**Busbar laser welding cell: product brief**

**Who and why**
- Battery pack makers join copper busbars to the terminals of prismatic modules. They want an enclosed station that stands in a transfer line, so people can work beside it without laser goggles.

**The work**
- Module: six cells, each 148 × 79 × 102 mm, 18 kg in all; two rows of terminals 104 mm apart, at 79 mm pitch; busbars 2 mm thick.
- Each busbar is held down on its terminal while it is welded.
- Weld centred on the terminal within 0.3 mm.
- One module every 45 s.
- Loaded pallet: 1,000 N.
- Beam reach for later modules: 1,000 mm along the line, 500 across, 200 in height. Allow 10 kg for sensors added to the optics.

**Fits into**
- Full carriers, 480 wide × 640 long, pass through at 950 mm above the floor. Empties return at 545.
- The neighbours' conveyors begin 100 mm from our end faces.
- Supply: 400 V three-phase, 10 kW at most; air at 6 bar; nitrogen, chilled water and fume extraction.
- Operator's screen: VESA 100. Its support takes a 100 N push.

**Limits**
- As shipped, with the screen folded in: 2.4 m wide, 3.1 m along the line, 2.7 m high.
- 3,300 kg at most; rolls into place on its own wheels.
- Laser class 1 in normal running; guards and stops to the machinery standards.

**Business**
- 12 cells a year.
- Factory cost up to €200,000, laser included.

**Maker**
- A special-machine builder with its own fabrication and machining.
- No money for dies or moulds. Two fitters build each cell, under a crane with 5 m below the hook.

The designer's answer:

**What the beam has to get through**

Each busbar must be pressed down where it is welded, so the beam has to pass through or beside a clamp. I choose a hollow clamp: a copper tip 62 mm long with an 18 mm bore, one over each of the twelve terminals. That settles the optics.

A large-field scanner above the middle of the module would need no axes. But the corner terminals lie 204 mm off centre, and even from 800 mm up the beam leans 204/800, or 16 mm over the length of a tip. The bore's radius is 9, so it clips. I carry a small scan head over each terminal instead, and its mirrors draw only a ring of 5 mm radius. With a 20.8 mm aperture and 245 mm focal length, the cone is 20.8 × 62/245 = 5.3 mm wide at the top of the tip. The ring plus half the cone is 7.6 mm, inside 9.

The power limit picks the laser. A 2 kW source draws 7 kW; a 3 kW one of the same efficiency would draw 10.5 on its own. Whether 2 kW welds reliably through 2 mm of copper is the first thing to test.

**Lifting the module to the clamps**

Either the clamps come down or the module goes up. The clamps carry nitrogen hoses and a 60 mm fume duct, so I fix them in a mask on four posts and raise the pallet 18 mm off its carrier. A round pin and a diamond pin locate it. The weld plane then stays at one height.

The lift works against 1,000 N of pallet, 12 × 52 N of springs and about 230 N of its own moving parts: 1,850 N. An 80 mm cylinder at 6 bar gives 3,016 N. The tips rise 3 mm when the module meets them, which takes up differences between terminals. They slide in a phenolic plate that keeps the cells' poles apart. A stainless hood protects that plate and draws off fume through an aperture over each tip.

A camera finds two marks on the pallet through holes in the mask. It and a height sensor then look down the tip bores. Without them the nest's play, 0.5 mm at each side and 1 at each end, would use up the 0.3 mm. The tips don't follow that play, though. With 2 mm at each end, a module hard against one of them would put the ring 2 mm off its tip's axis, and 7.6 + 2 exceeds the bore's radius of 9. So the nest leaves 1 mm: 7.6 + √(1² + 0.5²) = 8.7, inside 9 by only 0.3. Module lengths may vary less in return, and since a short module or a tip out of line could use up that 0.3, both must be measured before release.

**Three axes on their own legs**

The beam travels 1,200 × 600 × 250 mm between limit switches. I could hang the rails in the cabinet frame, but its corner posts are 50 mm tube with 5 mm walls. Separate risers with 150 mm posts and 8 mm walls have about fifty times the second moment of area, and those posts are less than 0.5 m tall. Doors and shutters then don't pull on the rails.

The bridge is a 120 × 200 extruded aluminium box with 12 mm walls, skimmed where it carries guides. With 49 kg at the middle of its 1,200 mm span it sags FL³/48EI = 0.01 mm. Steel of the same section would add about 40 kg to every move along the line for stiffness I don't need.

Along the line about 104 kg moves, including the 10 kg allowance, and the screw's inertia adds the equivalent of 50 kg. At 5 m/s² that takes 770 N before friction. The 750 W motor on a 32 mm lead gives 420 N continuously and 1,260 N at peak. With 6 s of such moves in a 30 s cycle, the effective load is 770 × √(6/30) = 344 N. The long lead keeps the screw at 1,875 rpm for 1 m/s; a 20 mm lead would need 3,000, above my estimate of about 2,500 for whipping.

Across the line, 49 kg plus the screw needs about 295 N against 360. In height, about 28 kg weighs 275 N against 720. The brake's 1.3 N m holds the 0.44 N m which that weight puts on the screw.

Cost decides two things here: ball screws, not linear motors, and one long screw, not a synchronised pair. That screw sits outside the right-hand rail. With the head far left, the mass lies 0.84 m from it, and each guide block takes about 1 kN sideways as the bridge tries to skew. A size 25 block is rated for some 26 kN, so it bears that; settling time is to be tested.

At 1 m/s the bridge and its screw hold about 77 J. Two 45 J absorbers wait at each end, so the drive must cut out at the limit switch, 80 mm before the stop.

**Two lanes and a floor between them**

The line fixes the lanes at 950 and 545 mm. The lower one runs through the base, with the laser source beneath it. A 20 mm steel deck separates it from the welding room, and a spatter tray hangs below the lift opening.

Each lane has two nylon-faced toothed belts, which slip under a stopped carrier. A full carrier held back costs about 1,047 N × 0.25 on each face of the belts, or 524 N. The gearmotor's 20 N m gives 625 N at the belt. Two full carriers, in the moment before the lift takes one, need 1,050 N; the peak is 1,250. The flat of the belts ends 110 mm inside the frame, so the gap to the neighbour is 210 mm, less than half a carrier.

A granite bed of 2.4 × 1.4 × 0.25 m would weigh 2.4 t alone. I weld the base from 50 mm tube with 100 mm bearers, then mill its deck pads to one plane. The riser feet end 5 mm short of the nearest pads at the front and 40 at the rear, so the deck plate carries them in bending. That is a weak spot to measure under fast moves before release; if it gives too much, pads must go under the feet.

**Keeping the light in**

Pallets enter and leave through gates of 500 × 188 mm in steel walls. A stainless shutter closes on a pile seal round each gate. It shuts at 0.8 bar: 64 N from the cylinder plus some 73 N of weight, or 137 against 150, with a safety edge and a light grid as well. So thin a margin must be measured, and the pressure cut if need be. Door liners make a second wall, steel cups or walls back the plastic pulls, and air enters through baffled slots.

A reflection leaves a weld through its tip's bore, within 16° of upright, and can meet the roof 1.27 m above. By then it has spread to 108 mm, or 0.2 W/mm². How long the sheet withstands that has to be tested.

The control gear stands in a 300 mm bay behind the right-hand doors, which saves a separate cabinet.

**The screen on its arm**

Two milled aluminium links carry the screen, button box and keyboard. Fully stretched, with a 100 N push, the shoulder sees about 200 N m. Its post, 20 mm across with a 12.6 mm bore, has a section modulus of 654 mm³ and reaches 306 MPa. That calls for tempered 42CrMo4, which yields at about 750. The bronze bush in the link turns on it.

Folded in, the console hangs in front of the infeed gate. It must be swung out 90° before pallets run, and then reaches 1.2 m ahead of the face. If it were left in, a pallet could drive it into the operator. So a coded safety switch stands beside the shoulder, and its key on the inner link comes within 3 mm of it only when the arm is fully out. Until then the safety controller holds back the infeed, and two safe outputs at the line socket tell the neighbour's belts to wait. Those belts obey only if the buyer has them wired to do so. Until that is agreed and tried the danger remains, and no pallet may run.

**Making twelve a year**

With no dies, covers and panels are laser-cut, some of them folded, and the louvres are punched with a stock turret tool. Frame tubes are sawn, jig-drilled and welded. Rail seats are milled after welding, so weld distortion doesn't reach the guides. Carriages, saddle and housings are milled from 6061; pins, tips and pivot posts are turned. Guides, screws, motors, cylinders, optics and control gear are bought, all but the small brake board.

Cables run through two drag chains of 200 mm radius. The fibre's last arch bends to an estimated 165 mm at the ends of the height stroke, so it needs a cable rated for 150 in motion.

The fitters finish the base, return lane, deck, station and gantry in the open. Then the crane lowers the welded upper frame over them. Lifted 1.7 m, its top is at 4.1 m, under the 5 m hook. Panels, doors, console and cables follow. For service, the left doors open on the welding room and the right ones on the controls.

**Check against the brief**

- Size: met. 2,108 mm wide over the door handles, 2,770 long with the console folded in, 2,383 high, against 2,400, 3,100 and 2,700.
- Mass: estimated at 2,700 kg against 3,300, to be weighed. Each castor takes 1,000 kg, but on an uneven floor two diagonal ones could carry 1,350 each, so castors rated above that must be fitted before the cell is rolled, and the route must be flat. One that gave way could crush a foot, so for every move the levelling feet are wound down to 10 mm off the floor, to shorten the drop. Each takes 15 kN, against 13.2 from 1,350 kg at rest. But a load that lands suddenly counts at least double, about 26 kN, so stronger feet are needed too.
- Beam reach: met. At least 500 mm each way along the line from the station, 265 across, and 250 in height, for the 1,000 × 500 × 200 asked. The present mask's window is 160 × 440, so larger modules need a new mask.
- Pallet load: met by the lift and the belts, by the figures above, and by the stops. A full carrier comes to 107 kg, which would overload the 100 kg size by 7, so I fit stops rated for 150.
- Lane heights: met with the castors just unloaded. The feet can only raise the cell from there.
- Power: met as long as the axes stand still while the laser fires. Laser 7 kW, belt motors 0.4 and supplies 0.72 then make 8.1 kW before losses. With all three axes at full power as well it would be 9.7, and losses could take that past 10, so the controller must bar moves while the beam is on. Air, nitrogen, water and extraction have ports on the rear service plate; their flows are still to be worked out.
- Cycle: about 30 s of the 45, by adding up the moves, with half a second allowed for each weld; to be tested.
- Weld position and laser class 1: to be tested, as are the guards and stops. The stops' performance levels must first be worked out to ISO 13849-1.
- Screen: VESA 100 met. The arm's post holds the 100 N push by calculation; the whole arm is to be load-tested.
- Cost: not costed, so the €200,000 isn't shown; parts and hours have to be added up. The single long screw, tube base, built-in control bay and absence of dies serve it.

design.py (build123d, millimetres) builds the pieces and their assembly, and ends with product, the parts list, where each made piece names the folder of its shop programs. Its other words: bodies: what moves as one, the first standing still; joins: how the copies of a body hold; joints: a tree, each at 0 in the pose drawn; stops: copies that meet at the end of a range; couples: gears, screws, belts and cables; followers: pushed along until they touch; springs: their two ends; cables: drawn only; order: each copy with the way it comes from, and how far; show: about six seconds of the product at work; carries: the load of its use; yearly: how many are made in a year; spec: the ratings, loads, sizes and flows of such a product; drives: what moves each axis; tools: tool points with their payload. Part 1 of 6:

FILE: design.py
"""In-line busbar laser welding cell: a light-tight cabinet with a three-axis gantry and scan head over a pallet lift."""

import functools
import math
from collections import defaultdict
from contextlib import contextmanager
from itertools import combinations, cycle
from types import SimpleNamespace as Sizes

from build123d import *


UP, DOWN, LEFT, RIGHT, FRONT, REAR = (0, 0, 1), (0, 0, -1), (-1, 0, 0), (1, 0, 0), (0, -1, 0), (0, 1, 0)
CUT = Mode.SUBTRACT


def pm(half, about=0):
    return about - half, about + half


def row(count, pitch, about=0):
    return [about + (k - (count - 1) / 2) * pitch for k in range(count)]


def grid(us, vs):
    return [(u, v) for u in us for v in vs]


def ring(radius, angles):
    return [(radius * math.cos(math.radians(a)), radius * math.sin(math.radians(a))) for a in angles]


def mid(span):
    return (span[0] + span[1]) / 2


def wide(span):
    return span[1] - span[0]


def moved(points, du, dv):
    return [(u + du, v + dv) for u, v in points]


# Metric screws: pitch, clearance hole, counterbore and head diameter
PITCH = {3: 0.5, 4: 0.7, 5: 0.8, 6: 1, 8: 1.25, 10: 1.5, 12: 1.75, 16: 2}
CLEAR = {3: 3.4, 4: 4.5, 5: 5.5, 6: 6.6, 8: 9, 10: 11, 12: 13.5}
COUNTERBORE = {3: 6.5, 4: 8, 5: 10.5, 6: 11, 8: 15, 10: 18, 12: 20}
CAP_HEAD = {3: 5.5, 4: 7, 5: 8.5, 6: 10, 8: 13, 10: 16, 12: 18}
BUTTON_HEAD = {3: 5.7, 4: 7.6, 5: 9.5, 6: 10.5}
CLINCH, CLINCH_BODY = {3: 4.2, 4: 5.4, 5: 6.4}, {3: (6.3, 1.5), 4: (7.9, 2), 5: (8.7, 2)}  # self-clinching nuts: hole, and diameter and height
NUTS = {("ISO4032", 5): (8, 4.7), ("ISO4035", 12): (18, 6), ("ISO4035", 16): (24, 8)}

S235, DC01, GALVANISED, STAINLESS = "mild steel S235", "steel DC01", "galvanised steel DX51D", "stainless steel 304"
ALUMINIUM, SOFT_ALUMINIUM = "aluminium 6061-T6", "aluminium 5052-H32"
WHITE, GREY, ANODISED, ZINC, BLACK = "#ecebe4 paint", "#8f8d84 paint", "aluminium", "zinc steel", "black plastic"

# The cell
WIDTH, HEIGHT = 2000, 2380
DEPTH = 2400
TUBE = 50
THIN, SKIN, STOUT = 1.5, 2, 3  # the three gauges of sheet
SKIM = 2  # milled off a raw face that carries a guide or a bearing
LANE_X, STATION_Y = 753, DEPTH / 2
DECK_Z, DECK = 750, 20

# Base
BASE_Z, BASE_WALL, TAPPED_WALL = (110, 718), 4, 8
OPENING_Z = BASE_Z[0] + TUBE, BASE_Z[1] - TUBE
END_BAYS = (TUBE, 232), (282, 1224), (1274, WIDTH - TUBE)
SIDE_BAYS = (TUBE, 685), (735, DEPTH - 735), (DEPTH - 685, DEPTH - TUBE)
END_RAIL, SIDE_RAIL = WIDTH - 2 * TUBE, DEPTH - 2 * TUBE
DECK_SPLITS, BEARER, BEARER_WALL = (231, 1614), 100, 6
CROSS_X = DECK_SPLITS[0] + BEARER / 2, DECK_SPLITS[1] - BEARER / 2
CROSS_Y = pm(600, STATION_Y)
SOURCE_Y = pm(250, STATION_Y)
FOOT_HOLE_X = 267  # conveyor feet, from the middle of the lane
PAD, WIDE_PAD, PAD_HOLE_X = DECK_Z - DECK - BASE_Z[1], 106, 27
END_Y, SIDE_X = (TUBE / 2, DEPTH - TUBE / 2), (TUBE / 2, WIDTH - TUBE / 2)
PAD_Y = (*END_Y, *CROSS_Y, STATION_Y)
PADS, WIDE_PADS = grid(SIDE_X, PAD_Y) + grid([END_BAYS[1][1] + TUBE / 2], END_Y), grid(DECK_SPLITS, PAD_Y)
DECK_SCREWS = PADS + [(x + dx, y) for x, y in WIDE_PADS for dx in pm(PAD_HOLE_X)]
FRAME_BOLTS = grid((130, 1130, 1850), END_Y) + grid(SIDE_X, pm(300, STATION_Y))
DECK_WINDOW = (1706, 1800), pm(100, STATION_Y)  # cables into the control bay
MEDIA_HOLE, MEDIA_X = (1170, 1990), row(4, -14)  # water, fibre and shield gas
LASER = Sizes(width=482, port=20, port_z=70, ports=row(7, 70))
STRIP, STRIP_THICK, COVER_GAP = 25, 5, 1.5
COVER_SCREW_Z = OPENING_Z[0] + STRIP / 2, OPENING_Z[1] - STRIP / 2
SLOT_WIDTH, SLOT_Z = 530, 537
RECESS = Sizes(width=103, height=190, depth=58, socket_y=(-42, 28), screws=[(-33, 43), (33, 22)])
RECESS_X = END_BAYS[2][0] + RECESS.width / 2
SOCKET_TABS = [(END_BAYS[2][0] + STRIP / 2, COVER_SCREW_Z[1]), (END_BAYS[2][0] + RECESS.width + 24, COVER_SCREW_Z[0])]
LOOP = Sizes(span=112, rod=8, high=36, bend=12, y=pm(198))
BRACKET = Sizes(width=48, high=130, thick=12, sole=20, screws=(176, 228))
FOOT = Sizes(pad=60, lifted=10, stem=16, length=120)  # as set for moves, to catch the cell if a castor gives way
CASTOR = Sizes(x=120, y=72, wheel=75, tread=40, trail=22, plate=10, holes=grid(pm(36), pm(36)), swivel={LEFT: 180, RIGHT: 90})
STUB = Sizes(y=pm(STATION_Y - 105, STATION_Y), spans=((TUBE, DECK_SPLITS[0] - BEARER / 2), (DECK_SPLITS[1] + BEARER / 2, WIDTH - TUBE)))  # over the castors
SERVICES = Sizes(mains=(-133, -120), water=((90, -184), (150, -184)), duct=(200, 56), switch=(-230, 190), earth=(-230, -40))
AIR_UNIT = Sizes(size=(160, 56, 66), at=[(20, 130)], screws=grid(pm(27), [36]), hose=(-55, 0), lead=(55, 0))  # ported at its back
GAS_UNIT = Sizes(size=(110, 50, 60), at=[(20, -70)], screws=grid(pm(27), [33]), hose=(30, 0), lead=(-30, 0))  # ported at its back
MAIN_SWITCH = Sizes(body=72, deep=80, plate=88, screws=grid(pm(24), pm(24)))
DECK_EARTH, BASE_EARTH = (1850, 1340), (1640, 2000)
DUCT, DUCT_HOLES = 60, grid(pm(28), pm(28))
TRAY_DEPTH = 40

# Upper frame and its skin; places on an end face are (x, z), on a side (y, z)
FRAME_Z, FRAME_WALL = (DECK_Z, HEIGHT - SKIN), 5
CLEAR_Z = FRAME_Z[0] + TUBE, FRAME_Z[1] - TUBE
LOW_Z, TOP_Z = FRAME_Z[0] + TUBE / 2, FRAME_Z[1] - TUBE / 2
SKIN_Z, SPLIT_Z = (755, 2373), 1200
PORTAL_X, PORTAL_HALF, PORTAL_POST = 830, 370, 100
PORTAL_POSTS = [(PORTAL_X - PORTAL_HALF - PORTAL_POST, PORTAL_X - PORTAL_HALF), (PORTAL_X + PORTAL_HALF, PORTAL_X + PORTAL_HALF + PORTAL_POST)]
LEFT_PANEL, RIGHT_PANEL = (2, 406), (1254, WIDTH)
LEFT_SCREWS = grid((20, 388), (960, 1560, 2165)) + grid(pm(101, mid(LEFT_PANEL)), (LOW_Z, TOP_Z))
RIGHT_EDGES, RIGHT_X = (1270, 1981), 1623
UPPER_RIGHT_SCREWS = grid(RIGHT_EDGES, row(3, 451, 1783)) + grid(row(3, 250, RIGHT_X), (SPLIT_Z + 20, TOP_Z))
LOWER_RIGHT_SCREWS = grid(RIGHT_EDGES, (LOW_Z + 5, 980, SPLIT_Z - 20)) + grid([RIGHT_X], (LOW_Z + 5, SPLIT_Z - 20))
COVER = Sizes(width=840, proud=30, lip=34, narrow_lip=14, lip_from=1480, access=14, plug=17, top_lip=560, upper=(SPLIT_Z, 2374), lower=(755, 945))
COVER_SCREW_X = pm(COVER.width / 2 - 21, PORTAL_X)
UPPER_COVER_SCREWS = grid(COVER_SCREW_X, (1522, 1764, 2046, 2291)) + grid(pm(201, PORTAL_X), [TOP_Z])
LOWER_COVER_SCREWS = grid(COVER_SCREW_X, (LOW_Z, 924))
END_SCREWS = LEFT_SCREWS + UPPER_RIGHT_SCREWS + LOWER_RIGHT_SCREWS + UPPER_COVER_SCREWS + LOWER_COVER_SCREWS
EARTH_STUD = 870, 898
EARTH_SPOTS = Sizes(rail_x=1060, side_y=150, door_u=27)
PULL = Sizes(width=108, height=47, hole=(98, 37), depth=22, backing=(120, 60, 24))
LEFT_PULLS, COVER_PULLS, RIGHT_PULLS = grid([mid(LEFT_PANEL)], (980, 2145)), grid(pm(200, PORTAL_X), [1862]), grid([RIGHT_X], (1382, 2185))
ESTOP = Sizes(at=(1910, 1606), plate=100, thick=3, screws=grid(pm(36), pm(36)))
VENT = Sizes(at=(1621, 980), width=548, height=284, thick=THIN, corner=8, screws=grid(row(3, 260), pm(125)), window=(490, 200), box=(570, 310, 48), fan_x=205)
LOUVRE = Sizes(length=74, width=16, high=10, at=grid(row(5, 103), row(5, 33, -2)))
FAN_HOLES = grid(pm(52.5), pm(52.5))  # 120 mm fan
AIR_INLET = Sizes(length=120, x=row(2, 140, -110), z=(20, 40))  # in the light trap, for what the extractor draws
ENTRY = Sizes(at=(137, 1108), width=66, height=124, thick=18, screws=grid(pm(16), pm(51)), cables=row(4, 18))
SIDE_PANEL, HINGE_POST_Y, HINGE_Y, DOOR_WIDTH = (2, 556), 545, 558, 638
HINGE_Z, HINGE_HOLES, HINGE_OUT, DOOR_SWING = pm(450, mid(SKIN_Z)), grid([18], pm(18)), 9, 181
SIDE_SCREWS = grid((TUBE / 2, HINGE_Y - 18), row(3, 600, mid(SKIN_Z))) + grid((150, 400), (LOW_Z, TOP_Z))
DOOR_HANDLE = Sizes(u=572, z=1366, span=150, rod=16, high=44)
LINER = Sizes(u=287, width=490, height=1468, depth=20)
SWITCH = Sizes(length=72, width=25, thick=22, holes=pm(28), screw=20)
LOCK = Sizes(length=100, width=25, thick=44, holes=pm(40), screw=45, armature=22, u=592)
LOCK_INSET = LOCK.armature + LOCK.width / 2
LATCH = Sizes(u=592, z=1800, body=22, spindle=12, square=8, cam=(45, 19, 3), turn=90)  # on the doors of the control bay
ROOF_SCREWS = grid(pm(WIDTH / 4 - TUBE / 2), row(4, 660)) + grid(pm(250), pm(DEPTH / 2 - TUBE / 2))
PARTITION_X, PARTITION_SCREW_Y = 1700, [STATION_Y + s * y for s in (-1, 1) for y in (100, 575, 1050)]
FILLER = 90  # from the end skin to behind the backplates
# Shutters
SHUTTER = Sizes(width=812, z=(930, 1215), thick=3, stroke=250, rail_x=384, block_z=(1002, 1152), rail_z=1205, rail=460, flange=690, switch_z=1200)
LINTEL_Z, LINTEL, LINTEL_LEADS = 1532, 10, pm(352)
PORTAL_WALL = Sizes(lap=11, z=(788, 2340), entry=(1070, 2270))
GATE = Sizes(width=500, height=188, z=1036, rim=19, out=11, seal=13)  # the pallet's way through the wall
LIGHT_GRID = Sizes(width=14, length=180, deep=40, x=pm(258), screws=pm(70))
EDGE = Sizes(lap=11, foot=4, rubber=18, thick=9, screws=grid(row(4, 240), [6]))
COUPLER = Sizes(length=44, stud=18, nut=5)
RAM = Sizes(bore=32, square=47, length=94 + SHUTTER.stroke, lock=45, rod=12, boss=(30, 18), neck=26, thread=22, cap=32, piston=30, holes=grid(pm(16.25), pm(16.25)))  # ISO 15552
RAM_PORTS = RAM.lock / 2, RAM.lock + RAM.cap / 2, RAM.lock + RAM.length - RAM.cap / 2
RAM_REEDS = pm(SHUTTER.stroke / 2, RAM.lock + RAM.length / 2)

# Console on its two-link arm
ARM_PLATE = Sizes(at=(77, 1276), width=144, height=178, thick=10, screws=grid(pm(56), pm(45)) + grid(pm(15), [-70]))
MOUNT = Sizes(x=80, width=72, height=120, thick=12, screws=grid(pm(27), pm(50)), reach=38, bolts=grid(pm(14), (-14, -38)))
ARM_Z, ARM_Y = 1299, -SKIN - ARM_PLATE.thick - MOUNT.thick - MOUNT.reach
LINK = Sizes(width=50, half=50, gap=1.25, edge=5, heel=38, toe=48, hollow=26, hollow_top=25, bush=23, post=20, floor=5)
STOP_PIN = Sizes(d=8, length=30, seat=8.05, seat_depth=22, radius=18, angles=(90, 270), slot=9, slot_depth=6.5)
DISC_SPRING = 1.8  # its height as set
INNER_LINK, INNER_ANGLE, SHOULDER_SWING = 257, -6, (-90, 0)
OUTER_LINK, OUTER_ANGLE, ELBOW_SWING = 525, -2, (-90, 0)
SWIVEL_REACH, SWIVEL_SWING, SWIVEL_SCREWS = 58, (-8, 8), grid(pm(13), pm(13))
ARM_DUCT = Sizes(x=139, length=152, below=70, top=-28, screws=grid(pm(61), [-35]))
BUMPER = Sizes(d=30, high=20, link_x=130)
ARM_SWITCH = Sizes(at=(37, 1326), spacer=(12, 25), key=(41, 27))  # spacer: width and thickness; key: its middle on the inner link, along and up
SPINE = Sizes(thick=6, half=60, bend_y=30, tilt=12, vesa_y=70, bottom=-342, offset=-40, arm=345)
MONITOR = Sizes(width=530, height=325, slab=28, hump=25, vesa=grid(pm(50), pm(50)))  # VESA 100
BUTTON_BOX = Sizes(x=305, width=74, height=275, depth=50, buttons=(86, 12, -92), screws=pm(18))
TRAY = Sizes(width=700, height=222, thick=4, y=-330, out=35, hinge=110, start=25, screws=grid(pm(22), (45, 85)), keyboard=grid(pm(150), [165]))

# Gantry: X runs along the pallet flow, Y across it
MINI_GUIDE = Sizes(width=15, high=10, screw=3, screw_length=10, sunk=4.5, pitch=80, block=(42, 32), top=16, gap=4, holes=grid(pm(10), pm(12.5)), tap=3, tap_depth=4)
GUIDE_15 = Sizes(width=15, high=15, screw=4, screw_length=16, sunk=5.3, pitch=60, block=(61, 34), top=28, gap=4.3, holes=grid(pm(13), pm(13)), tap=4, tap_depth=5)
GUIDE_20 = Sizes(width=20, high=17.5, screw=5, screw_length=20, sunk=8.5, pitch=60, block=(78, 44), top=30, gap=4.6, holes=grid(pm(18), pm(16)), tap=5, tap_depth=6)
GUIDE_25 = Sizes(width=23, high=22, screw=6, screw_length=25, sunk=9, pitch=60, block=(84, 48), top=40, gap=5.5, holes=grid(pm(17.5), pm(17.5)), tap=6, tap_depth=8)
# The two sizes of drive: motor face, bearings as (bore, outside, width), coupling and housing
SMALL_DRIVE = Sizes(flange=60, pilot=50, circle=70, motor_screw=5, shaft=14, shaft_length=30, motor=95, pair=(12, 28, 8), far=(10, 26, 8), journal=10, coupling=(34, 38),
                    lock=(22, 12), cap_screw=4, height=32, length=85, motor_wall=18, foot=48, foot_x=38, foot_screw=6, far_foot=30)
LARGE_DRIVE = Sizes(flange=80, pilot=70, circle=90, motor_screw=6, shaft=19, shaft_length=35, motor=112, pair=(17, 40, 12), far=(17, 35, 10), journal=15, coupling=(44, 48),
                    lock=(28, 13), cap_screw=5, height=45, length=105, motor_wall=20, foot=62, foot_x=52, foot_screw=8, far_foot=40)
HOUSING_FOOT, SUPPORT, CAP_FLANGE, CAP_SPIGOT, CAP_GAP, NUT_BODY, NUT_FLANGE = 12, 20, 6, 2, 0.2, 45, 10
LEAD_IN = 0.8  # at the mouth of a seat
# stroke: between the limit switches; over: from a switch on to the stop; at: where the axis is drawn, from mid travel
# near and far: from mid travel to the faces of the two bearing housings; nut: body, flange, across flats and bolt circle to DIN 69051-5
# bracket: the length of the nut bracket, which keeps a limit switch covered all the way on to the stop
X_AXIS = Sizes(guide=GUIDE_25, drive=LARGE_DRIVE, stroke=1200, over=80, at=-100, blocks=pm(108), screw=32, lead=32, near=880, far=870, nut=(50, 80, 62, 65), nut_screw=8,
               bracket=80, reach=35, back=31, across=pm(40), fix=28, switch=0, peg=None, torque=2.4, speed=1000)
Y_AXIS = Sizes(guide=GUIDE_20, drive=SMALL_DRIVE, stroke=600, over=35, at=-35, blocks=pm(51), screw=20, lead=20, near=415, far=385, nut=(36, 58, 44, 47), nut_screw=6,
               bracket=50, reach=88, back=26, across=pm(29), fix=18, switch=37, peg=None, torque=1.27, speed=1000)
Z_AXIS = Sizes(guide=GUIDE_15, drive=SMALL_DRIVE, stroke=250, over=10, at=-63, blocks=pm(54.5), screw=16, lead=10, near=235, far=210, nut=(28, 48, 40, 38), nut_screw=5,
               bracket=50, reach=21, back=21, across=(-56, 31), fix=23, switch=42, peg=-50, torque=1.27, speed=300)
X_RAILS, X_SCREW_X, BRIDGE_Y = (290, 1490), 1553, STATION_Y + 320
X_MID_Y = BRIDGE_Y + X_AXIS.at
RISER = Sizes(x=(310, 1530), y=(760, 2180), beam=(420, 2340), top=1350, size=150, high=100, post_wall=8, beam_wall=6, foot=(150, 260, 20 - SKIM), bolts=grid(pm(55), pm(105)), dowel=(0, 105),
              bar=(40, 1680, 60), pad=20)
RISER_DOWELS = moved(grid(RISER.x, RISER.y), *RISER.dowel)
DOWEL, DOWEL_SEAT = 10, 10.05  # H7 in the piece that lifts off, bonded in the other
ABSORBER = Sizes(thread=20, pitch=1.5, nose=10, length=80, z=110, plate=15, plate_z=(12, 132), screws=grid(pm(11), [48]))  # heights from the top of the riser
Y_ABSORBER = Sizes(length=86, rod=8, nose=4, y=-43)  # beside the ball screw, at its height
HOLDER = Sizes(width=30, length=44, high=47, thick=12, screws=grid((20, 35), [0]), faces=(-407, 370))  # its upright's face at each end, from mid travel
RISER_BOLTS = [p for x, y in grid(RISER.x, RISER.y) for p in moved(RISER.bolts, x, y)]
X_SEAT_Z = RISER.top + RISER.bar[2]
CARRIAGE = Sizes(length=300, thick=20, spans=((230, 350), (1345, 1600)), bolts=((255, 325), (1385, 1465)), bolt_y=pm(35))
BRIDGE = Sizes(x=(230, 1510), deep=120, high=200, wall=12, corner=2, rails=pm(75))
BRIDGE_FACE, BRIDGE_TOP = BRIDGE.deep / 2 - SKIM, BRIDGE.high / 2 - SKIM  # its milled faces, from its middle
BRIDGE_Z = X_SEAT_Z + GUIDE_25.top + CARRIAGE.thick + BRIDGE_TOP
BEAM_X = -50  # the beam, from the middle of the saddle
SADDLE_X = LANE_X - BEAM_X
Y_MID_X = SADDLE_X - Y_AXIS.at
SADDLE = Sizes(half=106, y=(-130, 440), floor=20, top=45, channel=76, rails=pm(90), middle=110, bracket=grid(pm(60), (398, 422)))
BOOM = Sizes(x=(122, 412), tab=(17, 297), tab_high=58, y=274, reach=202, mast=148, screws=grid((30, 62), (300, 320)))  # beside the saddle, in its frame
BOOM_CLAMP = Sizes(x=(152, 412), z=133, high=26, thick=20, leads=row(8, 12, 225), fibre=390, screws=(164, 330))
Z_PLATE = Sizes(half=112, y=(-200, 88), thick=15, adapter=25, adapter_screws=grid(pm(103), (-180, -100)))
END_STOP, PLUG, BRAKE = Sizes(d=20, high=26), Sizes(high=12, at=14), 36
SENSOR, LIMIT_HOLES = 18, grid((16, 27), [0])
SHIELD = Sizes(length=1680, z=(1290, 1442), screw_y=row(4, 520), screw_z=1310, bridge=(400, 1300), bridge_screws=row(4, 280))
CHAIN = Sizes(radius=200, turn=22.5, high=40, width=96, pad=8, x=1400, end_y=90, x_links=5, y_links=3, behind=116, top=380)
TROUGH_SCREW_Z, Y_TROUGH_X = (1025, 1065), (400, 1100)
# Scan head, in the Z plate's frame: x across, y up, z ahead of the adapter
HEAD = Sizes(half=93.5, y=(-195, -45), deep=158.6, beam_z=119, entry=(-10, 79), mirror_y=-120, screws=grid(pm(60), (-170, -70)), port=grid(pm(31), pm(31)), face=grid((-85, 70), (-135, -65)),
             socket=14, hoses=((-75, 60), (-75, 135), (-75, 100)), plugs=((70, 60), (70, 110)))
OPTIC = Sizes(half=40, length=95, knife_x=-50, knife_screws=pm(28))
KNIFE = Sizes(width=20, length=70, high=18, shim=0.5, cap=5, jet=0.8, jets=row(5, 8))
SENSORS = Sizes(thick=8, camera=grid(pm(21, BEAM_X), [-110]), range=grid([25], (-130, -90)))

# Conveyors: z = 0 is the top of the belts
FEED_Z, RETURN_Z = 950, 545
CONVEYOR = Sizes(half=1141, height=200, inner=241, thick=6, guide=15, foot=44, strand=221, axle_y=1090, pulley=62, belt=(25, 2), tooth=2.5, shaft=20, key=(6, 28), torque_arm=75)
AXLE_Z = -CONVEYOR.belt[1] - CONVEYOR.pulley / 2
BED = Sizes(half=1010, width=40, z=(-39.5, -9.5), screw_y=row(5, 490), screw_z=-22, strip=5, strip_screws=row(12, 180))
TIE = Sizes(width=40, z=(-110, -90), y=(-1020, -329, 329, 1020), screws=pm(11))  # the station stop halts the carrier 1 late, and the pins draw it back
NIP = Sizes(half=236, y=1140, top=-4, under=135, over=95, belt_x=204, belt_y=1114)
FLANGE_UNIT = Sizes(pitch=71, length=92, ear=11, high=22, jack=62)
STOPPER = Sizes(high=80, plunger=16, stroke=10, port=(24, 0, 22), screws=grid(pm(31), [0]), sensor=(80, -24))
# Lift, pallet and clamp mask
LIFT = Sizes(base=(380, 540), opening=(135, 205), screws=grid(pm(165), pm(245)), plate=(300, 440), thick=20, z=910, stroke=50, shafts=grid(pm(110), pm(180)), shaft=(20, 200), flats=(17, 12),
             bush_screws=grid(pm(15), pm(15)), dampers=grid([0], pm(180)), pins=[(-100, -110), (100, 110)], pin_seat=12, barrel=(98, 125), ram_screws=grid(pm(38.5), pm(38.5)),
             ports=(12, 92, 112), reeds=grid([24], (30, 75)))
PIN_PROFILE = [(0, -15), (11, -15), (12.04, -14), (12.04, 0), (15.98, 0), (15.98, 11), (11, 17), (0, 17)]  # shank 12 u6, head 16 g6
DIAMOND = Sizes(land=2.5, angle=30)  # the two lands that are left of the head, and the slope of the four flats
CARRIER = Sizes(width=480, length=640, thick=12, window=(340, 480), pin=16, pin_seat=16.05, pins=grid(pm(205), pm(270)), bumpers=pm(150), notch=(24, 40), travel=780)
PALLET = Sizes(width=460, length=620, thick=20, bush=22, bush_seat=22.05, block=(70, 40, 40), block_screws=grid(pm(20), [0]), lead_in=(10, 30), play=(0.5, 1),
               mark=7, marks=[(-150, -272), (150, 272)])
MODULE = Sizes(width=148, cell=79, cells=6, high=102, end=20, terminal=3, busbar=2, sight=4, pole_x=52)
POLES = grid(pm(MODULE.pole_x), row(MODULE.cells, MODULE.cell))
MASK = Sizes(width=760, length=620, z=1160, thick=20, posts=grid(pm(335), pm(260)), post=40, window=(160, 440), insulator=(220, 540, 15), screws=grid(pm(95), row(3, 240)), duct_x=329, sight=36)
TIP = Sizes(z=1104, shank=24, bore=18, collar=34, neck=5, seat=16, flat=16, length=62, clip=1.2, groove=22.9, travel=3, preload=6, spring=(2.5, 31))
HOOD = Sizes(x=130, width=470, length=450, high=20, flange=18, aperture=21, screws=grid(pm(180), pm(236)))
DISTRIBUTOR = Sizes(x=175, size=20, length=440, outlet=6, screws=grid([0], pm(158)))

# Control bay, behind the right doors
BACKPLATES, BACKPLATE = ((TUBE + 2, STATION_Y - 0.5), (STATION_Y + 0.5, DEPTH - TUBE - 2)), 4
ROW_Z, DUCT_Z, HOSE_Z = (1130, 1475, 1825), (1300, 1650, 2000), 1030
WIRE_DUCT = Sizes(length=950, width=80, depth=70, pitch=25, slot=16, y=pm(600, STATION_Y), screws=grid(row(3, 400), [0]))
DIN_RAIL = Sizes(length=750, width=35, high=7.5, screws=grid(row(3, 350), [0]), at=grid([675], ROW_Z) + grid([1725], ROW_Z[::2]))
PASSAGE = Sizes(z=1160, width=180, height=50, screws=grid(pm(105), pm(25)))  # into the welding room
STRAP = Sizes(width=40, rim=24, screws=grid(pm(11, STATION_Y), (830, 1080, 1400, 1850, 2300)))  # over the seam of the backplates
# width, height and depth of each kind of gear, and its places
BREAKER = Sizes(size=(54, 85, 75), at=grid(row(5, 75, 1550), ROW_Z[2:]))
FILTER = Sizes(size=(70, 160, 95), at=[(1775, ROW_Z[2])])
CONTACTOR = Sizes(size=(45, 85, 97), at=grid((1375, 1450), ROW_Z[:1]))
TERMINALS = Sizes(size=(400, 60, 64), at=grid((825, 1700), ROW_Z[:1]))
SERVO = Sizes(size=(70, 168, 170), at=grid(row(3, 100, 1500), ROW_Z[1:2]), screws=grid([0], pm(92)))
INVERTER = Sizes(size=(70, 140, 130), at=grid((1700, 1775), ROW_Z[1:2]), screws=grid([0], pm(78)))
PLC = Sizes(size=(270, 100, 75), at=[(900, ROW_Z[1])])
SAFETY = Sizes(size=(225, 100, 115), at=[(625, ROW_Z[1])])
NETWORK = Sizes(size=(70, 110, 90), at=[(575, ROW_Z[0])])
MAIN_SUPPLY = Sizes(size=(65, 124, 127), at=[(975, ROW_Z[2])])
HEAD_SUPPLY = Sizes(size=(50, 124, 117), at=[(850, ROW_Z[2])])
COMPUTER = Sizes(size=(260, 180, 90), at=[(675, ROW_Z[2])])
MANIFOLD = Sizes(size=(320, 100, 66), at=[(850, 930)], screws=grid(pm(137), [-58]))
BOARD = Sizes(size=(80, 56, 1.6), at=[(625, 930)], screws=grid(pm(35), pm(23)), standoff=12, terminals=row(3, 25), terminal_y=26)
PANEL_EARTHS = grid((260, 2060), [960])


# ---------------------------------------------------------------- features

PIECES, threads_cut = {}, []


def piece(name, **facts):
    """Enters a piece in the parts list; a bought one also lists the threads that its function cuts."""
    def enter(make):
        PIECES[name] = facts

        @functools.cache
        @functools.wraps(make)
        def once():
            threads_cut.clear()
            part = make()
            if "bought" in facts and threads_cut:
                facts["threads"] = list(threads_cut)
            return part
        once.piece = name
        return once
    return enter


def made(name, material, finish, **facts):
    return piece(name, folder=name.lower().replace(" ", "_"), material=material, finish=finish, **facts)


def bought(name, sold_as, finish, grams, **facts):
    return piece(name, bought=sold_as, finish=finish, grams=grams, **facts)


def on_x(x, points):
    return [(x, y, z) for y, z in points]


def on_y(y, points):
    return [(x, y, z) for x, z in points]


def on_z(z, points):
    return [(x, y, z) for x, y in points]


def block(xs, ys, zs, mode=Mode.ADD):
    with Locations((mid(xs), mid(ys), mid(zs))):
        Box(abs(wide(xs)), abs(wide(ys)), abs(wide(zs)), mode=mode)


def slab(xs, ys, zs, corner, mode=Mode.ADD):
    """A block with round upright corners."""
    with BuildSketch(Plane.XY.offset(zs[0])) as outline:
        with Locations((mid(xs), mid(ys))):
            RectangleRounded(wide(xs), wide(ys), corner)
    extrude(outline.sketch, wide(zs), mode=mode)


def prism(points, plane, length, mode=Mode.ADD):
    with BuildSketch(plane) as outline:
        Polygon(*points, align=None)
    extrude(outline.sketch, length, dir=plane.z_dir, mode=mode)


def rods(points, way, d, length, mode=Mode.ADD):
    with Locations(*(Plane(p, z_dir=way) for p in points)):
        Cylinder(d / 2, length, align=(Align.CENTER, Align.CENTER, Align.MIN), mode=mode)


def disc(d, zs, mode=Mode.ADD):
    rods([(0, 0, zs[0])], UP, d, wide(zs), mode)


def turned(profile, mode=Mode.ADD):
    """Revolves (diameter, z) points about z."""
    with BuildSketch(Plane.XZ) as half:
        Polygon(*((d / 2, z) for d, z in profile), align=None)
    revolve(half.sketch, Axis.Z, mode=mode)


def holes(points, out, d, depth):
    """Holes from points on a face that looks along out."""
    if points:
        rods(points, -Vector(out), d, depth, CUT)


def cones(points, out, d, below=0, slope=1.0):
    with Locations(*(Plane(Vector(p) - Vector(out) * below, z_dir=-Vector(out)) for p in points)):
        Cone(d / 2, 0, d / 2 * slope, align=(Align.CENTER, Align.CENTER, Align.MIN), mode=CUT)


def thread(point, out, size, length, male=False, pitch=None):
    threads_cut.append({"male": male, "d": size, "pitch": pitch or PITCH[size], "from": list(point), "to": list(Vector(point) - Vector(out) * length)})


def tapped(points, out, size, depth, blind=False, pitch=None):
    """Tapped holes; a blind one is drilled three pitches deeper."""
    holes(points, out, size, depth)
    if blind:
        core, drilled = size - PITCH[size], depth + 3 * PITCH[size]
        holes(points, out, core, drilled)
        cones(points, out, core, drilled, 0.6)
    for point in points:
        thread(point, out, size, depth, pitch=pitch)


def clearance(points, out, size, depth):
    holes(points, out, CLEAR[size], depth)


def counterbored(points, out, size, depth, sunk):
    clearance(points, out, size, depth)
    holes(points, out, COUNTERBORE[size], sunk)


def countersunk(points, out, size, depth):
    clearance(points, out, size, depth)
    cones(points, out, round(2.24 * size, 2))


def bearing_seat(point, out, d, depth):
    """An H7 bore with a lead-in."""
    holes([point], out, d, depth)
    cones([point], out, d + 2 * LEAD_IN)


def tube(size, wall, corner=None):
    """A box section about the origin, along the longest of its three sizes."""
    k = size.index(max(size))
    plane, across, corner = (Plane.YZ, Plane.ZX, Plane.XY)[k], (size[k - 2], size[k - 1]), corner or 1.5 * wall
    with BuildSketch(plane) as section:
        RectangleRounded(*across, corner)
        RectangleRounded(across[0] - 2 * wall, across[1] - 2 * wall, max(corner - wall, 0.1), mode=CUT)
    extrude(section.sketch, size[k] / 2, both=True)


def fold(start, end, t, legs):
    """A flange on the edge from start to end of a sheet that lies on z = 0, with the sheet to the left of that edge.
    legs: (angle, straight length) in turn; the inside radius is t, and a positive angle folds up."""
    edge = Vector(*end) - Vector(*start)
    way = edge.normalized()
    here, heading = Vector(0, t / 2), 0
    with BuildSketch(Plane(Vector(*end), x_dir=(way.Y, -way.X, 0), z_dir=-way)) as section:
        for angle, length in legs:
            side = Vector(0, math.copysign(1, angle)).rotate(Axis.Z, heading)
            centre = here + side * 1.5 * t
            spot = lambda radius, turn: centre - side.rotate(Axis.Z, turn) * radius
            ahead = Vector(length, 0).rotate(Axis.Z, heading + angle)
            with BuildLine():
                for radius in (t, 2 * t):
                    ThreePointArc(spot(radius, 0), spot(radius, angle / 2), spot(radius, angle))
                Line(spot(t, 0), spot(2 * t, 0))
                Polyline(spot(t, angle), spot(t, angle) + ahead, spot(2 * t, angle) + ahead, spot(2 * t, angle))
            make_face()
            here, heading = spot(1.5 * t, angle) + ahead, heading + angle
    extrude(section.sketch, edge.length, dir=-way)


def pan(width, height, t, **flanges):
    """A sheet of these outer sizes with flanges on its sides south, east, north and west."""
    x0, x1 = -width / 2 + 2 * t * ("west" in flanges), width / 2 - 2 * t * ("east" in flanges)
    y0, y1 = -height / 2 + 2 * t * ("south" in flanges), height / 2 - 2 * t * ("north" in flanges)
    block((x0, x1), (y0, y1), (0, t))
    edges = dict(south=((x0, y0), (x1, y0)), east=((x1, y0), (x1, y1)), north=((x1, y1), (x0, y1)), west=((x0, y1), (x0, y0)))
    for side, legs in flanges.items():
        fold(*edges[side], t, legs)


def box_pan(width, height, depth, t):
    """A pan with four sides."""
    side = [(90, depth - 2 * t)]
    pan(width, height, t, south=side, east=side, north=side, west=side)


def hexagon(across, zs, mode=Mode.ADD):
    with BuildSketch(Plane.XY.offset(zs[0])) as outline:
        RegularPolygon(across / 2, 6, major_radius=False)
    extrude(outline.sketch, wide(zs), mode=mode)


# ---------------------------------------------------------------- standard parts

SCREW_NAMES = {"ISO4762": "Cap screw", "ISO7380": "Button screw", "ISO10642": "Countersunk screw", "ISO4026": "Set screw"}
CAP, BUTTON, SUNK, GRUB = SCREW_NAMES


@functools.cache
def make_screw(kind, size, length):
    top = {CAP: size, BUTTON: 0.55 * size}.get(kind, 0)
    with BuildPart() as screw:
        if kind == CAP:
            head = [(size, 0), (CAP_HEAD[size], 0), (CAP_HEAD[size], 0.9 * top), (CAP_HEAD[size] - 0.2 * size, top)]
        elif kind == BUTTON:
            head = [(size, 0), (BUTTON_HEAD[size], 0), (BUTTON_HEAD[size], 0.15 * top), (0.78 * BUTTON_HEAD[size], 0.68 * top), (0.8 * size, top)]
        else:
            head = [(size, -0.62 * size), (2.24 * size, 0)] if kind == SUNK else [(size, 0)]
        turned([(0, -length), (size, -length), *head, (0, top)])
        hexagon(size * {CAP: 0.8, GRUB: 0.5}.get(kind, 0.62), (top - 0.42 * size, top), CUT)
    return screw.part


@functools.cache
def make_nut(kind, size):
    across, height = NUTS[kind, size]
    with BuildPart() as nut:
        hexagon(across, (0, height))
        disc(size, (0, height), CUT)
    return nut.part


def sleeve(bore, outside, length):
    with BuildPart() as part:
        disc(outside, (0, length))
        disc(bore, (0, length), CUT)
    return part.part


@functools.cache
def make_clinch_nut(size):
    outside, height = CLINCH_BODY[size]
    with BuildPart() as nut:
        turned([(size, -0.9), (CLINCH[size], -0.9), (CLINCH[size], 0), (outside, 0), (outside, height), (size, height)])
    return nut.part


@bought("Earth lug", "ring terminal M5 with toothed washer, for the earth wire", "nickel", 3, material="copper")
def make_earth_lug():
    with BuildPart() as lug:
        disc(12, (0, 1))
        block((-14, 0), pm(3.5), (0, 1))
        rods([(-10, 0, 3.5)], LEFT, 7, 10)
        disc(5.3, (0, 1), CUT)
    return lug.part


def dowel(d, length):
    with BuildPart() as pin:
        turned([(0, 0), (0.8 * d, 0), (d, 0.1 * d), (d, length - 0.1 * d), (0.8 * d, length), (0, length)])
    return pin.part


# ---------------------------------------------------------------- base

def plain_tube(size, wall):
    with BuildPart() as member:
        tube(size, wall)
    return member.part


def tapped_plate(width, height, t, points, size):
    with BuildPart() as plate:
        block(pm(width / 2), pm(height / 2), (0, t))
        tapped(on_z(t, points), UP, size, t)
    return plate.part


@made("Base post", S235, WHITE)
def make_base_post():
    with BuildPart() as post:
        tube((TUBE, TUBE, wide(BASE_Z)), TAPPED_WALL, 1.5 * BASE_WALL)
        tapped([(0, -TUBE / 2, z - mid(BASE_Z)) for z in BRACKET.screws], FRONT, 8, TAPPED_WALL)
    return post.part


@made("Base end rail", S235, WHITE)
def make_base_end_rail():
    return plain_tube((END_RAIL, TUBE, TUBE), BASE_WALL)


@made("Base sill", S235, WHITE)
def make_base_sill():
    with BuildPart() as sill:
        tube((END_RAIL, TUBE, TUBE), BASE_WALL)
        tapped([(RECESS_X - WIDTH / 2 + x, RECESS.depth - z - TUBE / 2, TUBE / 2) for x, z in RECESS.screws], UP, 4, BASE_WALL)
    return sill.part


@made("Base side rail", S235, WHITE)
def make_base_side_rail():
    return plain_tube((TUBE, SIDE_RAIL, TUBE), BASE_WALL)


@made("Base stud", S235, WHITE)
def make_base_stud():
    return plain_tube((TUBE, TUBE, wide(OPENING_Z)), BASE_WALL)


@made("Deck bearer", S235, WHITE)
def make_deck_bearer():
    return plain_tube((BEARER, SIDE_RAIL, BEARER), BEARER_WALL)


@made("Base runner", S235, WHITE)
def make_base_runner():
    return plain_tube((BEARER, SIDE_RAIL, TUBE), BASE_WALL)


@made("Base pillar", S235, WHITE)
def make_base_pillar():
    return plain_tube((BEARER, BEARER, wide(BASE_Z) - TUBE - BEARER), BEARER_WALL)


@made("Left castor bearer", S235, WHITE)
def make_left_castor_bearer():
    return plain_tube((wide(STUB.spans[0]), TUBE, TUBE), BASE_WALL)


@made("Right castor bearer", S235, WHITE)
def make_right_castor_bearer():
    return plain_tube((wide(STUB.spans[1]), TUBE, TUBE), BASE_WALL)


@made("Cross member", S235, WHITE)
def make_cross_member():
    with BuildPart() as member:
        tube((wide(CROSS_X), TUBE, TUBE), TAPPED_WALL)
        tapped([(x - mid(CROSS_X), 0, TUBE / 2) for x in pm(FOOT_HOLE_X, LANE_X)], UP, 8, TAPPED_WALL)
    return member.part


@made("Deck pad", S235, WHITE)
def make_deck_pad():  # all pads are milled to one plane after welding
    return tapped_plate(TUBE, TUBE, PAD, [(0, 0)], 10)


@made("Wide deck pad", S235, WHITE)
def make_wide_deck_pad():
    return tapped_plate(WIDE_PAD, TUBE, PAD, grid(pm(PAD_HOLE_X), [0]), 10)


@made("Cover strip", S235, WHITE)
def make_cover_strip():
    return tapped_plate(STRIP, wide(OPENING_Z), STRIP_THICK, grid([0], pm(wide(COVER_SCREW_Z) / 2)), 5)


@made("Cover tab", S235, WHITE)
def make_cover_tab():
    return tapped_plate(STRIP, STRIP, STRIP_THICK, [(0, 0)], 5)


@made("Castor plate", S235, WHITE)
def make_castor_plate():
    return tapped_plate(110, 110, CASTOR.plate, CASTOR.holes, 8)


@made("Base floor", DC01, WHITE)
def make_base_floor():  # one half, notched for the castors
    half, notch = (WIDTH - TUBE) / 2, (CASTOR.x + 60 - TUBE / 2, CASTOR.y + 60 - TUBE / 2)
    with BuildPart() as sheet:
        block((0.5, half), pm(wide(END_Y) / 2), (0, THIN))
        for y in pm(wide(END_Y) / 2):
            block((half - notch[0], half), pm(notch[1], y), (0, THIN), CUT)
    return sheet.part


@made("Foot sole", S235, WHITE, threads=[{"male": False, "d": FOOT.stem, "pitch": PITCH[FOOT.stem], "from": [0, 0, BRACKET.sole], "to": [0, 0, 0]}])
def make_foot_sole():
    with BuildPart() as sole:
        slab(pm(TUBE / 2 + 4), (-TUBE / 2 - BRACKET.thick - 4, TUBE / 2), (0, BRACKET.sole), 2)
        tapped([(0, 0, BRACKET.sole)], UP, FOOT.stem, BRACKET.sole)
    return sole.part


@made("Foot bracket", S235, WHITE)
def make_foot_bracket():
    with BuildPart() as bracket:
        block(pm(BRACKET.width / 2), (0, BRACKET.high), (0, BRACKET.thick))
        clearance([(0, z - BASE_Z[0], BRACKET.thick) for z in BRACKET.screws], UP, 8, BRACKET.thick)
    return bracket.part


@bought("Levelling foot", "levelling foot M16 x 100, pad 60, 15 kN", "chrome", 420, material="steel")
def make_levelling_foot():
    with BuildPart() as foot:
        turned([(0, 0), (FOOT.pad, 0), (FOOT.pad, 6), (FOOT.pad - 22, 17), (22, 19), (FOOT.stem, 22), (FOOT.stem, FOOT.length), (0, FOOT.length)])
        hexagon(17, (21, 29))
        thread((0, 0, FOOT.length), UP, FOOT.stem, FOOT.length - 30, male=True)
    return foot.part


CASTOR_NAME = "heavy swivel castor 75, 1000 kg"


@bought("Castor fork", CASTOR_NAME, ZINC, 1100, material="steel")
def make_castor_fork():
    top, axle = BASE_Z[0] - CASTOR.plate, CASTOR.wheel / 2
    with BuildPart() as fork:
        slab(pm(48), pm(48), (top - 5, top), 8)
        disc(70, (top - 21, top - 5))
        for y in (CASTOR.tread / 2 + 6, -CASTOR.tread / 2 - 1):
            prism([(-22, top - 18), (22, top - 18), (CASTOR.trail + 14, axle), (CASTOR.trail + 6, axle - 13), (CASTOR.trail - 12, axle - 10)], Plane.XZ.offset(-y), 5)
        rods([(CASTOR.trail, -CASTOR.tread / 2 - 10, axle)], REAR, 14, CASTOR.tread + 20)
        clearance(on_z(top, CASTOR.holes), UP, 8, 5)
    return fork.part


@bought("Castor wheel", CASTOR_NAME, BLACK, 400, material="PA6")
def make_castor_wheel():
    with BuildPart() as wheel:
        disc(CASTOR.wheel, pm(CASTOR.tread / 2))
        fillet(wheel.edges().filter_by(GeomType.CIRCLE), 4)
        disc(14.1, pm(CASTOR.tread / 2), CUT)
    return wheel.part


def deck(xs, taps=(), bores=(), windows=(), posts=()):
    """One of the three deck plates, with those of the deck's holes that fall on it."""
    own = lambda points: [(x - mid(xs), y - STATION_Y, DECK) for x, y in points if xs[0] < x < xs[1]]
    with BuildPart() as plate:
        block(pm(wide(xs) / 2), pm(DEPTH / 2), (0, DECK))
        for wx, wy in windows:
            slab([x - mid(xs) for x in wx], [y - STATION_Y for y in wy], (0, DECK), 15, CUT)
        countersunk(own(DECK_SCREWS), UP, 10, DECK)
        if posts:
            countersunk([(x, y, 0) for x, y, _ in own(posts)], DOWN, 12, DECK)
        for size, points in ((10, FRAME_BOLTS), *taps):
            tapped(own(points), UP, size, DECK)
        for d, points in bores:
            holes(own(points), UP, d, DECK)
    return plate.part


DECKS = (0, DECK_SPLITS[0] - 1), (DECK_SPLITS[0] + 1, DECK_SPLITS[1] - 1), (DECK_SPLITS[1] + 1, WIDTH)


@made("Left deck", S235, GREY)
def make_left_deck():
    return deck(DECKS[0])


@made("Centre deck", S235, GREY)
def make_centre_deck():
    here = lambda points: moved(points, LANE_X, STATION_Y)
    taps = [(8, grid(pm(FOOT_HOLE_X, LANE_X), CROSS_Y)), (10, here(LIFT.screws)), (12, RISER_BOLTS)]
    bores = [(DOWEL_SEAT, RISER_DOWELS), (DUCT + 10, [*here([(MASK.duct_x, 0)]), MEDIA_HOLE])]
    return deck(DECKS[1], taps, bores, [(pm(LIFT.opening[0], LANE_X), pm(LIFT.opening[1], STATION_Y))], here(MASK.posts))


@made("Right deck", S235, GREY)
def make_right_deck():
    return deck(DECKS[2], [(5, [DECK_EARTH])], windows=[DECK_WINDOW])


def grommet(d, points):
    with BuildPart() as plug:
        turned([(0, -DECK), (DUCT + 8, -DECK), (DUCT + 10, 2 - DECK), (DUCT + 10, 0), (DUCT + 24, 0), (DUCT + 24, 3), (0, 3)])
        holes(on_z(3, points), UP, d, DECK + 3)
    return plug.part


@bought("Deck grommet", "split cable grommet 70 with four holes", "black rubber", 90, material="rubber EPDM")
def make_deck_grommet():
    return grommet(8.5, grid(MEDIA_X, [0]))


@bought("Duct grommet", "hose grommet 70 for a hose of 60", "black rubber", 30, material="rubber EPDM")
def make_duct_grommet():
    return grommet(DUCT + 0.5, [(0, 0)])


def cover_screws(bay):
    return grid((bay[0] + STRIP / 2, bay[1] - STRIP / 2), COVER_SCREW_Z)


SLOT_COVER_SCREWS = cover_screws(END_BAYS[1]) + [(LANE_X, COVER_SCREW_Z[0])]
SOCKET_COVER_SCREWS = cover_screws(END_BAYS[2])[2:] + SOCKET_TABS
LOOP_SCREWS = grid(LOOP.y, pm(LOOP.span / 2))


def base_cover(bay, points=None, notch=None, bores=()):
    """A flat cover that lies flush in a bay of the base."""
    with BuildPart() as cover:
        slab(pm(wide(bay) / 2 - COVER_GAP), pm(wide(OPENING_Z) / 2 - COVER_GAP), (0, SKIN), 1)
        clearance(on_z(SKIN, moved(points or cover_screws(bay), -mid(bay), -mid(OPENING_Z))), UP, 5, SKIN)
        if notch:
            block([x - mid(bay) for x in notch[0]], [z - mid(OPENING_Z) for z in notch[1]], (0, SKIN), CUT)
        for d, spots in bores:
            holes(on_z(SKIN, spots), UP, d, SKIN)
    return cover.part


@made("Narrow base cover", DC01, WHITE)
def make_narrow_base_cover():
    return base_cover(END_BAYS[0])


@made("Slot cover", DC01, WHITE)
def make_slot_cover():
    return base_cover(END_BAYS[1], SLOT_COVER_SCREWS, (pm(SLOT_WIDTH / 2, LANE_X), (SLOT_Z, OPENING_Z[1])))


@made("Socket cover", DC01, WHITE)
def make_socket_cover():
    return base_cover(END_BAYS[2], SOCKET_COVER_SCREWS, (pm(RECESS.width / 2 + 0.5, RECESS_X), (OPENING_Z[0], OPENING_Z[0] + RECESS.height + 0.5)))


@made("Service plate", DC01, WHITE)
def make_service_plate():
    bores = [(32.5, [SERVICES.mains]), (16.5, SERVICES.water), (DUCT + 2, [SERVICES.duct]), (CLEAR[5], [*moved(DUCT_HOLES, *SERVICES.duct), SERVICES.earth]),
             (13, [SERVICES.switch]), (CLEAR[4], moved(MAIN_SWITCH.screws, *SERVICES.switch))]
    for unit in (AIR_UNIT, GAS_UNIT):
        bores += [(CLINCH[4], gear_screws(unit)), (20, moved([unit.hose, unit.lead], *unit.at[0]))]
    return base_cover(END_BAYS[2], bores=bores)


@bought("Main switch", "main switch for flush mounting, 3 poles, 400 V 63 A, with terminal shroud", "#c9ccd1 plastic", 380, material="PA6")
def make_main_switch():
    with BuildPart() as switch:
        slab(pm(MAIN_SWITCH.body / 2), pm(MAIN_SWITCH.body / 2), (-MAIN_SWITCH.deep, 0), 4)
        disc(10, (-15, 0), CUT)
        tapped(on_z(0, MAIN_SWITCH.screws), UP, 4, 10)
    return switch.part


@bought("Main switch handle", "rotary handle 88 x 88 for padlocks", "#cf2a27 plastic", 90, material="PA6")
def make_main_switch_handle():
    with BuildPart() as handle:
        slab(pm(MAIN_SWITCH.plate / 2), pm(MAIN_SWITCH.plate / 2), (0, 6), 6)
        disc(56, (6, 14))
        slab(pm(7), pm(26), (14, 34), 5)
        disc(9.8, (-15, 0))
        clearance(on_z(6, MAIN_SWITCH.screws), UP, 4, 6)
    return handle.part


@made("Handle cover", DC01, WHITE)
def make_handle_cover():
    return base_cover(SIDE_BAYS[0], bores=[(CLEAR[4], LOOP_SCREWS)])


@made("Short side cover", DC01, WHITE)
def make_short_side_cover():
    return base_cover(SIDE_BAYS[0])


@made("Long side cover", DC01, WHITE)
def make_long_side_cover():
    return base_cover(SIDE_BAYS[1])

def bow(span, rod, high, bend, size):
    """A handle of round bar with a tapped hole in each foot."""
    with BuildPart() as handle:
        with BuildLine(Plane.YZ) as path:
            FilletPolyline((-span / 2, 0), (-span / 2, high), (span / 2, high), (span / 2, 0), radius=bend)
        with BuildSketch() as section:
            with Locations((0, -span / 2)):
                Circle(rod / 2)
        sweep(section.sketch, path.line)
        tapped(on_z(0, grid([0], pm(span / 2))), DOWN, size, 2.5 * size)
    return handle.part


@bought("Loop handle", "bow handle 8 x 112, M4", "stainless steel", 70)
def make_loop_handle():
    return bow(LOOP.span, LOOP.rod, LOOP.high, LOOP.bend, 4)


SOCKET_HOLES = grid(pm(14.5), pm(14.5))


@made("Socket recess", DC01, WHITE)
def make_socket_recess():
    with BuildPart() as recess:
        box_pan(RECESS.width, RECESS.height, RECESS.depth, SKIN)
        for y in RECESS.socket_y:
            holes([(0, y, SKIN)], UP, 28, SKIN)
            holes(on_z(SKIN, moved(SOCKET_HOLES, 0, y)), UP, CLINCH[3], SKIN)
        clearance(on_y(-RECESS.height / 2, RECESS.screws), FRONT, 4, SKIN)
    return recess.part


@bought("Line socket", "square flange socket, 14 pins, 24 V 5 A", BLACK, 25, material="PA6-GF30")
def make_line_socket():
    with BuildPart() as socket:
        slab(pm(19), pm(19), (0, 3), 4)
        disc(27, (-14, 0))
        disc(30, (3, 15))
        disc(24, (6, 15), CUT)
        clearance(on_z(3, SOCKET_HOLES), UP, 3, 3)
    return socket.part


@made("Spatter tray", GALVANISED, ZINC)
def make_spatter_tray():  # stops the beam above the return lane
    side = [(90, TRAY_DEPTH - 4 * STOUT), (-90, 34)]
    with BuildPart() as tray:
        pan(2 * FOOT_HOLE_X - 44, wide(CROSS_Y) + TUBE, STOUT, east=side, west=side)
        clearance(on_z(TRAY_DEPTH, grid(pm(FOOT_HOLE_X), pm(wide(CROSS_Y) / 2))), UP, 8, STOUT)
    return tray.part


@bought("Laser source", "fibre laser 2 kW 1070 nm, 400 V 7 kW, water cooled, 19 inch", "dark grey paint", 48000)
def make_laser_source():
    with BuildPart() as laser:
        slab(pm(LASER.width / 2), pm(320), (4, 132), 6)
        for y in pm(wide(SOURCE_Y) / 2):
            block(pm(FOOT_HOLE_X + 15), pm(20, y), (0, 4))
        rods(on_x(LASER.width / 2, grid(LASER.ports, [LASER.port_z])), RIGHT, 26, LASER.port)
        clearance(on_z(4, grid(pm(FOOT_HOLE_X), pm(wide(SOURCE_Y) / 2))), UP, 8, 4)
    return laser.part


@bought("Duct flange", "hose flange 60 with hose clip", ZINC, 110, material="steel")
def make_duct_flange():
    with BuildPart() as flange:
        slab(pm(36), pm(36), (0, 2), 6)
        disc(DUCT + 4, (2, 40))
        disc(DUCT + 2, (0, 40), CUT)
        clearance(on_z(2, DUCT_HOLES), UP, 5, 2)
    return flange.part


def bulkhead(size, bore, front):
    with BuildPart() as fitting:
        hexagon(size + 6, (0, 7))
        disc(size + 2, (7, front))
        disc(size, (-18, 0))
        disc(bore, (-18, front), CUT)
        thread((0, 0, 0), UP, size, 18, male=True, pitch=1.5)
    return fitting.part


def back_nut(size):
    with BuildPart() as nut:
        hexagon(size + 6, (0, 5))
        disc(size, (0, 5), CUT)
        thread((0, 0, 5), UP, size, 5, pitch=1.5)
    return nut.part


@bought("Mains gland", "cable gland M32", BLACK, 40, material="PA6")
def make_mains_gland():
    return bulkhead(32, 19, 36)


@bought("Gland nut", "lock nut M32 x 1.5", BLACK, 8, material="PA6")
def make_gland_nut():
    return back_nut(32)


@bought("Bulkhead union", "push-in bulkhead union 10, M16, 16 bar", "nickel", 45, material="brass")
def make_bulkhead_union():
    return bulkhead(16, 10.2, 22)


@bought("Union nut", "lock nut M16 x 1.5", "nickel", 8, material="brass")
def make_union_nut():
    return back_nut(16)


# ---------------------------------------------------------------- upper frame and skin

def end_member(xs, zs, more=None):
    """A tube of an end frame, tapped through both faces so that it serves at the front and at the rear."""
    rails = grid(pm(SHUTTER.rail_x, PORTAL_X), rail_holes(MINI_GUIDE, SHUTTER.rail, SHUTTER.rail_z))
    with BuildPart() as member:
        tube((wide(xs), TUBE, wide(zs)), FRAME_WALL)
        for size, points in ((5, END_SCREWS), (6, moved(ARM_PLATE.screws, *ARM_PLATE.at)), (3, rails)):
            own = [(x - mid(xs), z - mid(zs)) for x, z in points if xs[0] < x < xs[1] and zs[0] < z < zs[1]]
            for out in (FRONT, REAR):
                tapped(on_y(out[1] * TUBE / 2, own), out, size, FRAME_WALL)
        if more:
            more()
    return member.part


def bolt_holes(points, earth):
    """The bolts bear on the lower wall and go in through the upper one."""
    counterbored(on_z(TUBE / 2, points), UP, 10, TUBE, FRAME_WALL)
    tapped(on_z(TUBE / 2, [earth]), UP, 5, FRAME_WALL)


def corner_post(xs, side):
    heights = [z - mid(FRAME_Z) for y, z in SIDE_SCREWS if y < TUBE]
    return end_member(xs, FRAME_Z, lambda: tapped(on_x(side[0] * TUBE / 2, grid([0], heights)), side, 5, FRAME_WALL))


END_MEMBERS = dict(
    left=((0, TUBE), FRAME_Z), right=((WIDTH - TUBE, WIDTH), FRAME_Z), low=((TUBE, WIDTH - TUBE), (FRAME_Z[0], CLEAR_Z[0])), top=((TUBE, WIDTH - TUBE), (CLEAR_Z[1], FRAME_Z[1])),
    portal_left=(PORTAL_POSTS[0], CLEAR_Z), portal_right=(PORTAL_POSTS[1], CLEAR_Z), split=((PORTAL_POSTS[1][1], WIDTH - TUBE), pm(TUBE, SPLIT_Z)))


@made("Left corner post", S235, WHITE)
def make_left_corner_post():
    return corner_post(END_MEMBERS["left"][0], LEFT)


@made("Right corner post", S235, WHITE)
def make_right_corner_post():
    return corner_post(END_MEMBERS["right"][0], RIGHT)


@made("Lower end rail", S235, WHITE)
def make_lower_end_rail():
    return end_member(*END_MEMBERS["low"], lambda: bolt_holes([(x - WIDTH / 2, 0) for x, y in FRAME_BOLTS if y < TUBE], (EARTH_SPOTS.rail_x - WIDTH / 2, 0)))


@made("Upper end rail", S235, WHITE)
def make_upper_end_rail():
    spots = [(x + dx, 0, TUBE / 2) for x, y in ROOF_SCREWS if y > SIDE_RAIL / 2 for dx in pm(WIDTH / 4)]
    return end_member(*END_MEMBERS["top"], lambda: tapped(spots, UP, 5, FRAME_WALL))


@made("Left portal post", S235, WHITE)
def make_left_portal_post():
    switch = [(PORTAL_POST / 2, 0, SHUTTER.switch_z + dz - mid(CLEAR_Z)) for dz in SWITCH.holes]
    return end_member(*END_MEMBERS["portal_left"], lambda: tapped(switch, RIGHT, 4, FRAME_WALL))


@made("Right portal post", S235, WHITE)
def make_right_portal_post():
    return end_member(*END_MEMBERS["portal_right"])


@made("Split rail", S235, WHITE)
def make_split_rail():
    return end_member(*END_MEMBERS["split"])


def side_rail(finish):
    with BuildPart() as rail:
        tube((TUBE, SIDE_RAIL, TUBE), FRAME_WALL)
        tapped([(-TUBE / 2, s * (y - STATION_Y), 0) for y, z in SIDE_SCREWS if z == LOW_Z for s in (-1, 1)], LEFT, 5, FRAME_WALL)
        finish()
    return rail.part


ROOF_ROW = [y for x, y in ROOF_SCREWS[:4]]


@made("Lower side rail", S235, WHITE)
def make_lower_side_rail():
    return side_rail(lambda: bolt_holes([(0, y - STATION_Y) for x, y in FRAME_BOLTS if x < TUBE], (0, EARTH_SPOTS.side_y)))


@made("Upper side rail", S235, WHITE)
def make_upper_side_rail():
    return side_rail(lambda: tapped(on_z(TUBE / 2, grid([0], ROOF_ROW)), UP, 5, FRAME_WALL))


@made("Roof beam", S235, WHITE)
def make_roof_beam():
    with BuildPart() as beam:
        tube((2 * TUBE, SIDE_RAIL, TUBE), FRAME_WALL)
        tapped(on_z(TUBE / 2, grid(pm(TUBE / 2), ROOF_ROW)), UP, 5, FRAME_WALL)
    return beam.part


@made("Partition rail", S235, WHITE)
def make_partition_rail():
    with BuildPart() as rail:
        tube((TUBE, SIDE_RAIL, TUBE), FRAME_WALL)
        tapped([(TUBE / 2, y - STATION_Y, 0) for y in PARTITION_SCREW_Y], RIGHT, 5, FRAME_WALL)
    return rail.part


FIXED_LEAF_SCREWS = [(HINGE_Y - u, z + v) for z in HINGE_Z for u, v in HINGE_HOLES]


@made("Hinge post", S235, WHITE)
def make_hinge_post():
    spots = [p for p in SIDE_SCREWS + FIXED_LEAF_SCREWS if abs(p[0] - HINGE_POST_Y) < TUBE / 2]
    with BuildPart() as post:
        tube((TUBE, TUBE, wide(CLEAR_Z)), FRAME_WALL)
        tapped(on_x(-TUBE / 2, moved(spots, -HINGE_POST_Y, -mid(CLEAR_Z))), LEFT, 5, FRAME_WALL)
        tapped([(0, TUBE / 2, 0)], REAR, 5, FRAME_WALL)  # the door's earth strap
    return post.part


@made("Mullion", S235, WHITE)
def make_mullion():
    with BuildPart() as post:
        tube((TUBE, TUBE, wide(CLEAR_Z)), FRAME_WALL)
        for out in (FRONT, REAR):
            tapped(on_y(out[1] * TUBE / 2, grid([LOCK_INSET - TUBE / 2], LOCK.holes)), out, 4, FRAME_WALL)
    return post.part


@made("Lintel", S235, WHITE)
def make_lintel():
    with BuildPart() as lintel:
        block(pm(PORTAL_HALF), pm(TUBE / 2), (0, LINTEL))
        holes([(0, 0, LINTEL)], UP, RAM.boss[0] + 0.5, LINTEL)
        holes(on_z(LINTEL, grid(LINTEL_LEADS, [0])), UP, 13, LINTEL)
        clearance(on_z(LINTEL, RAM.holes), UP, 6, LINTEL)
    return lintel.part


GRID_SCREWS = grid(LIGHT_GRID.x, LIGHT_GRID.screws)
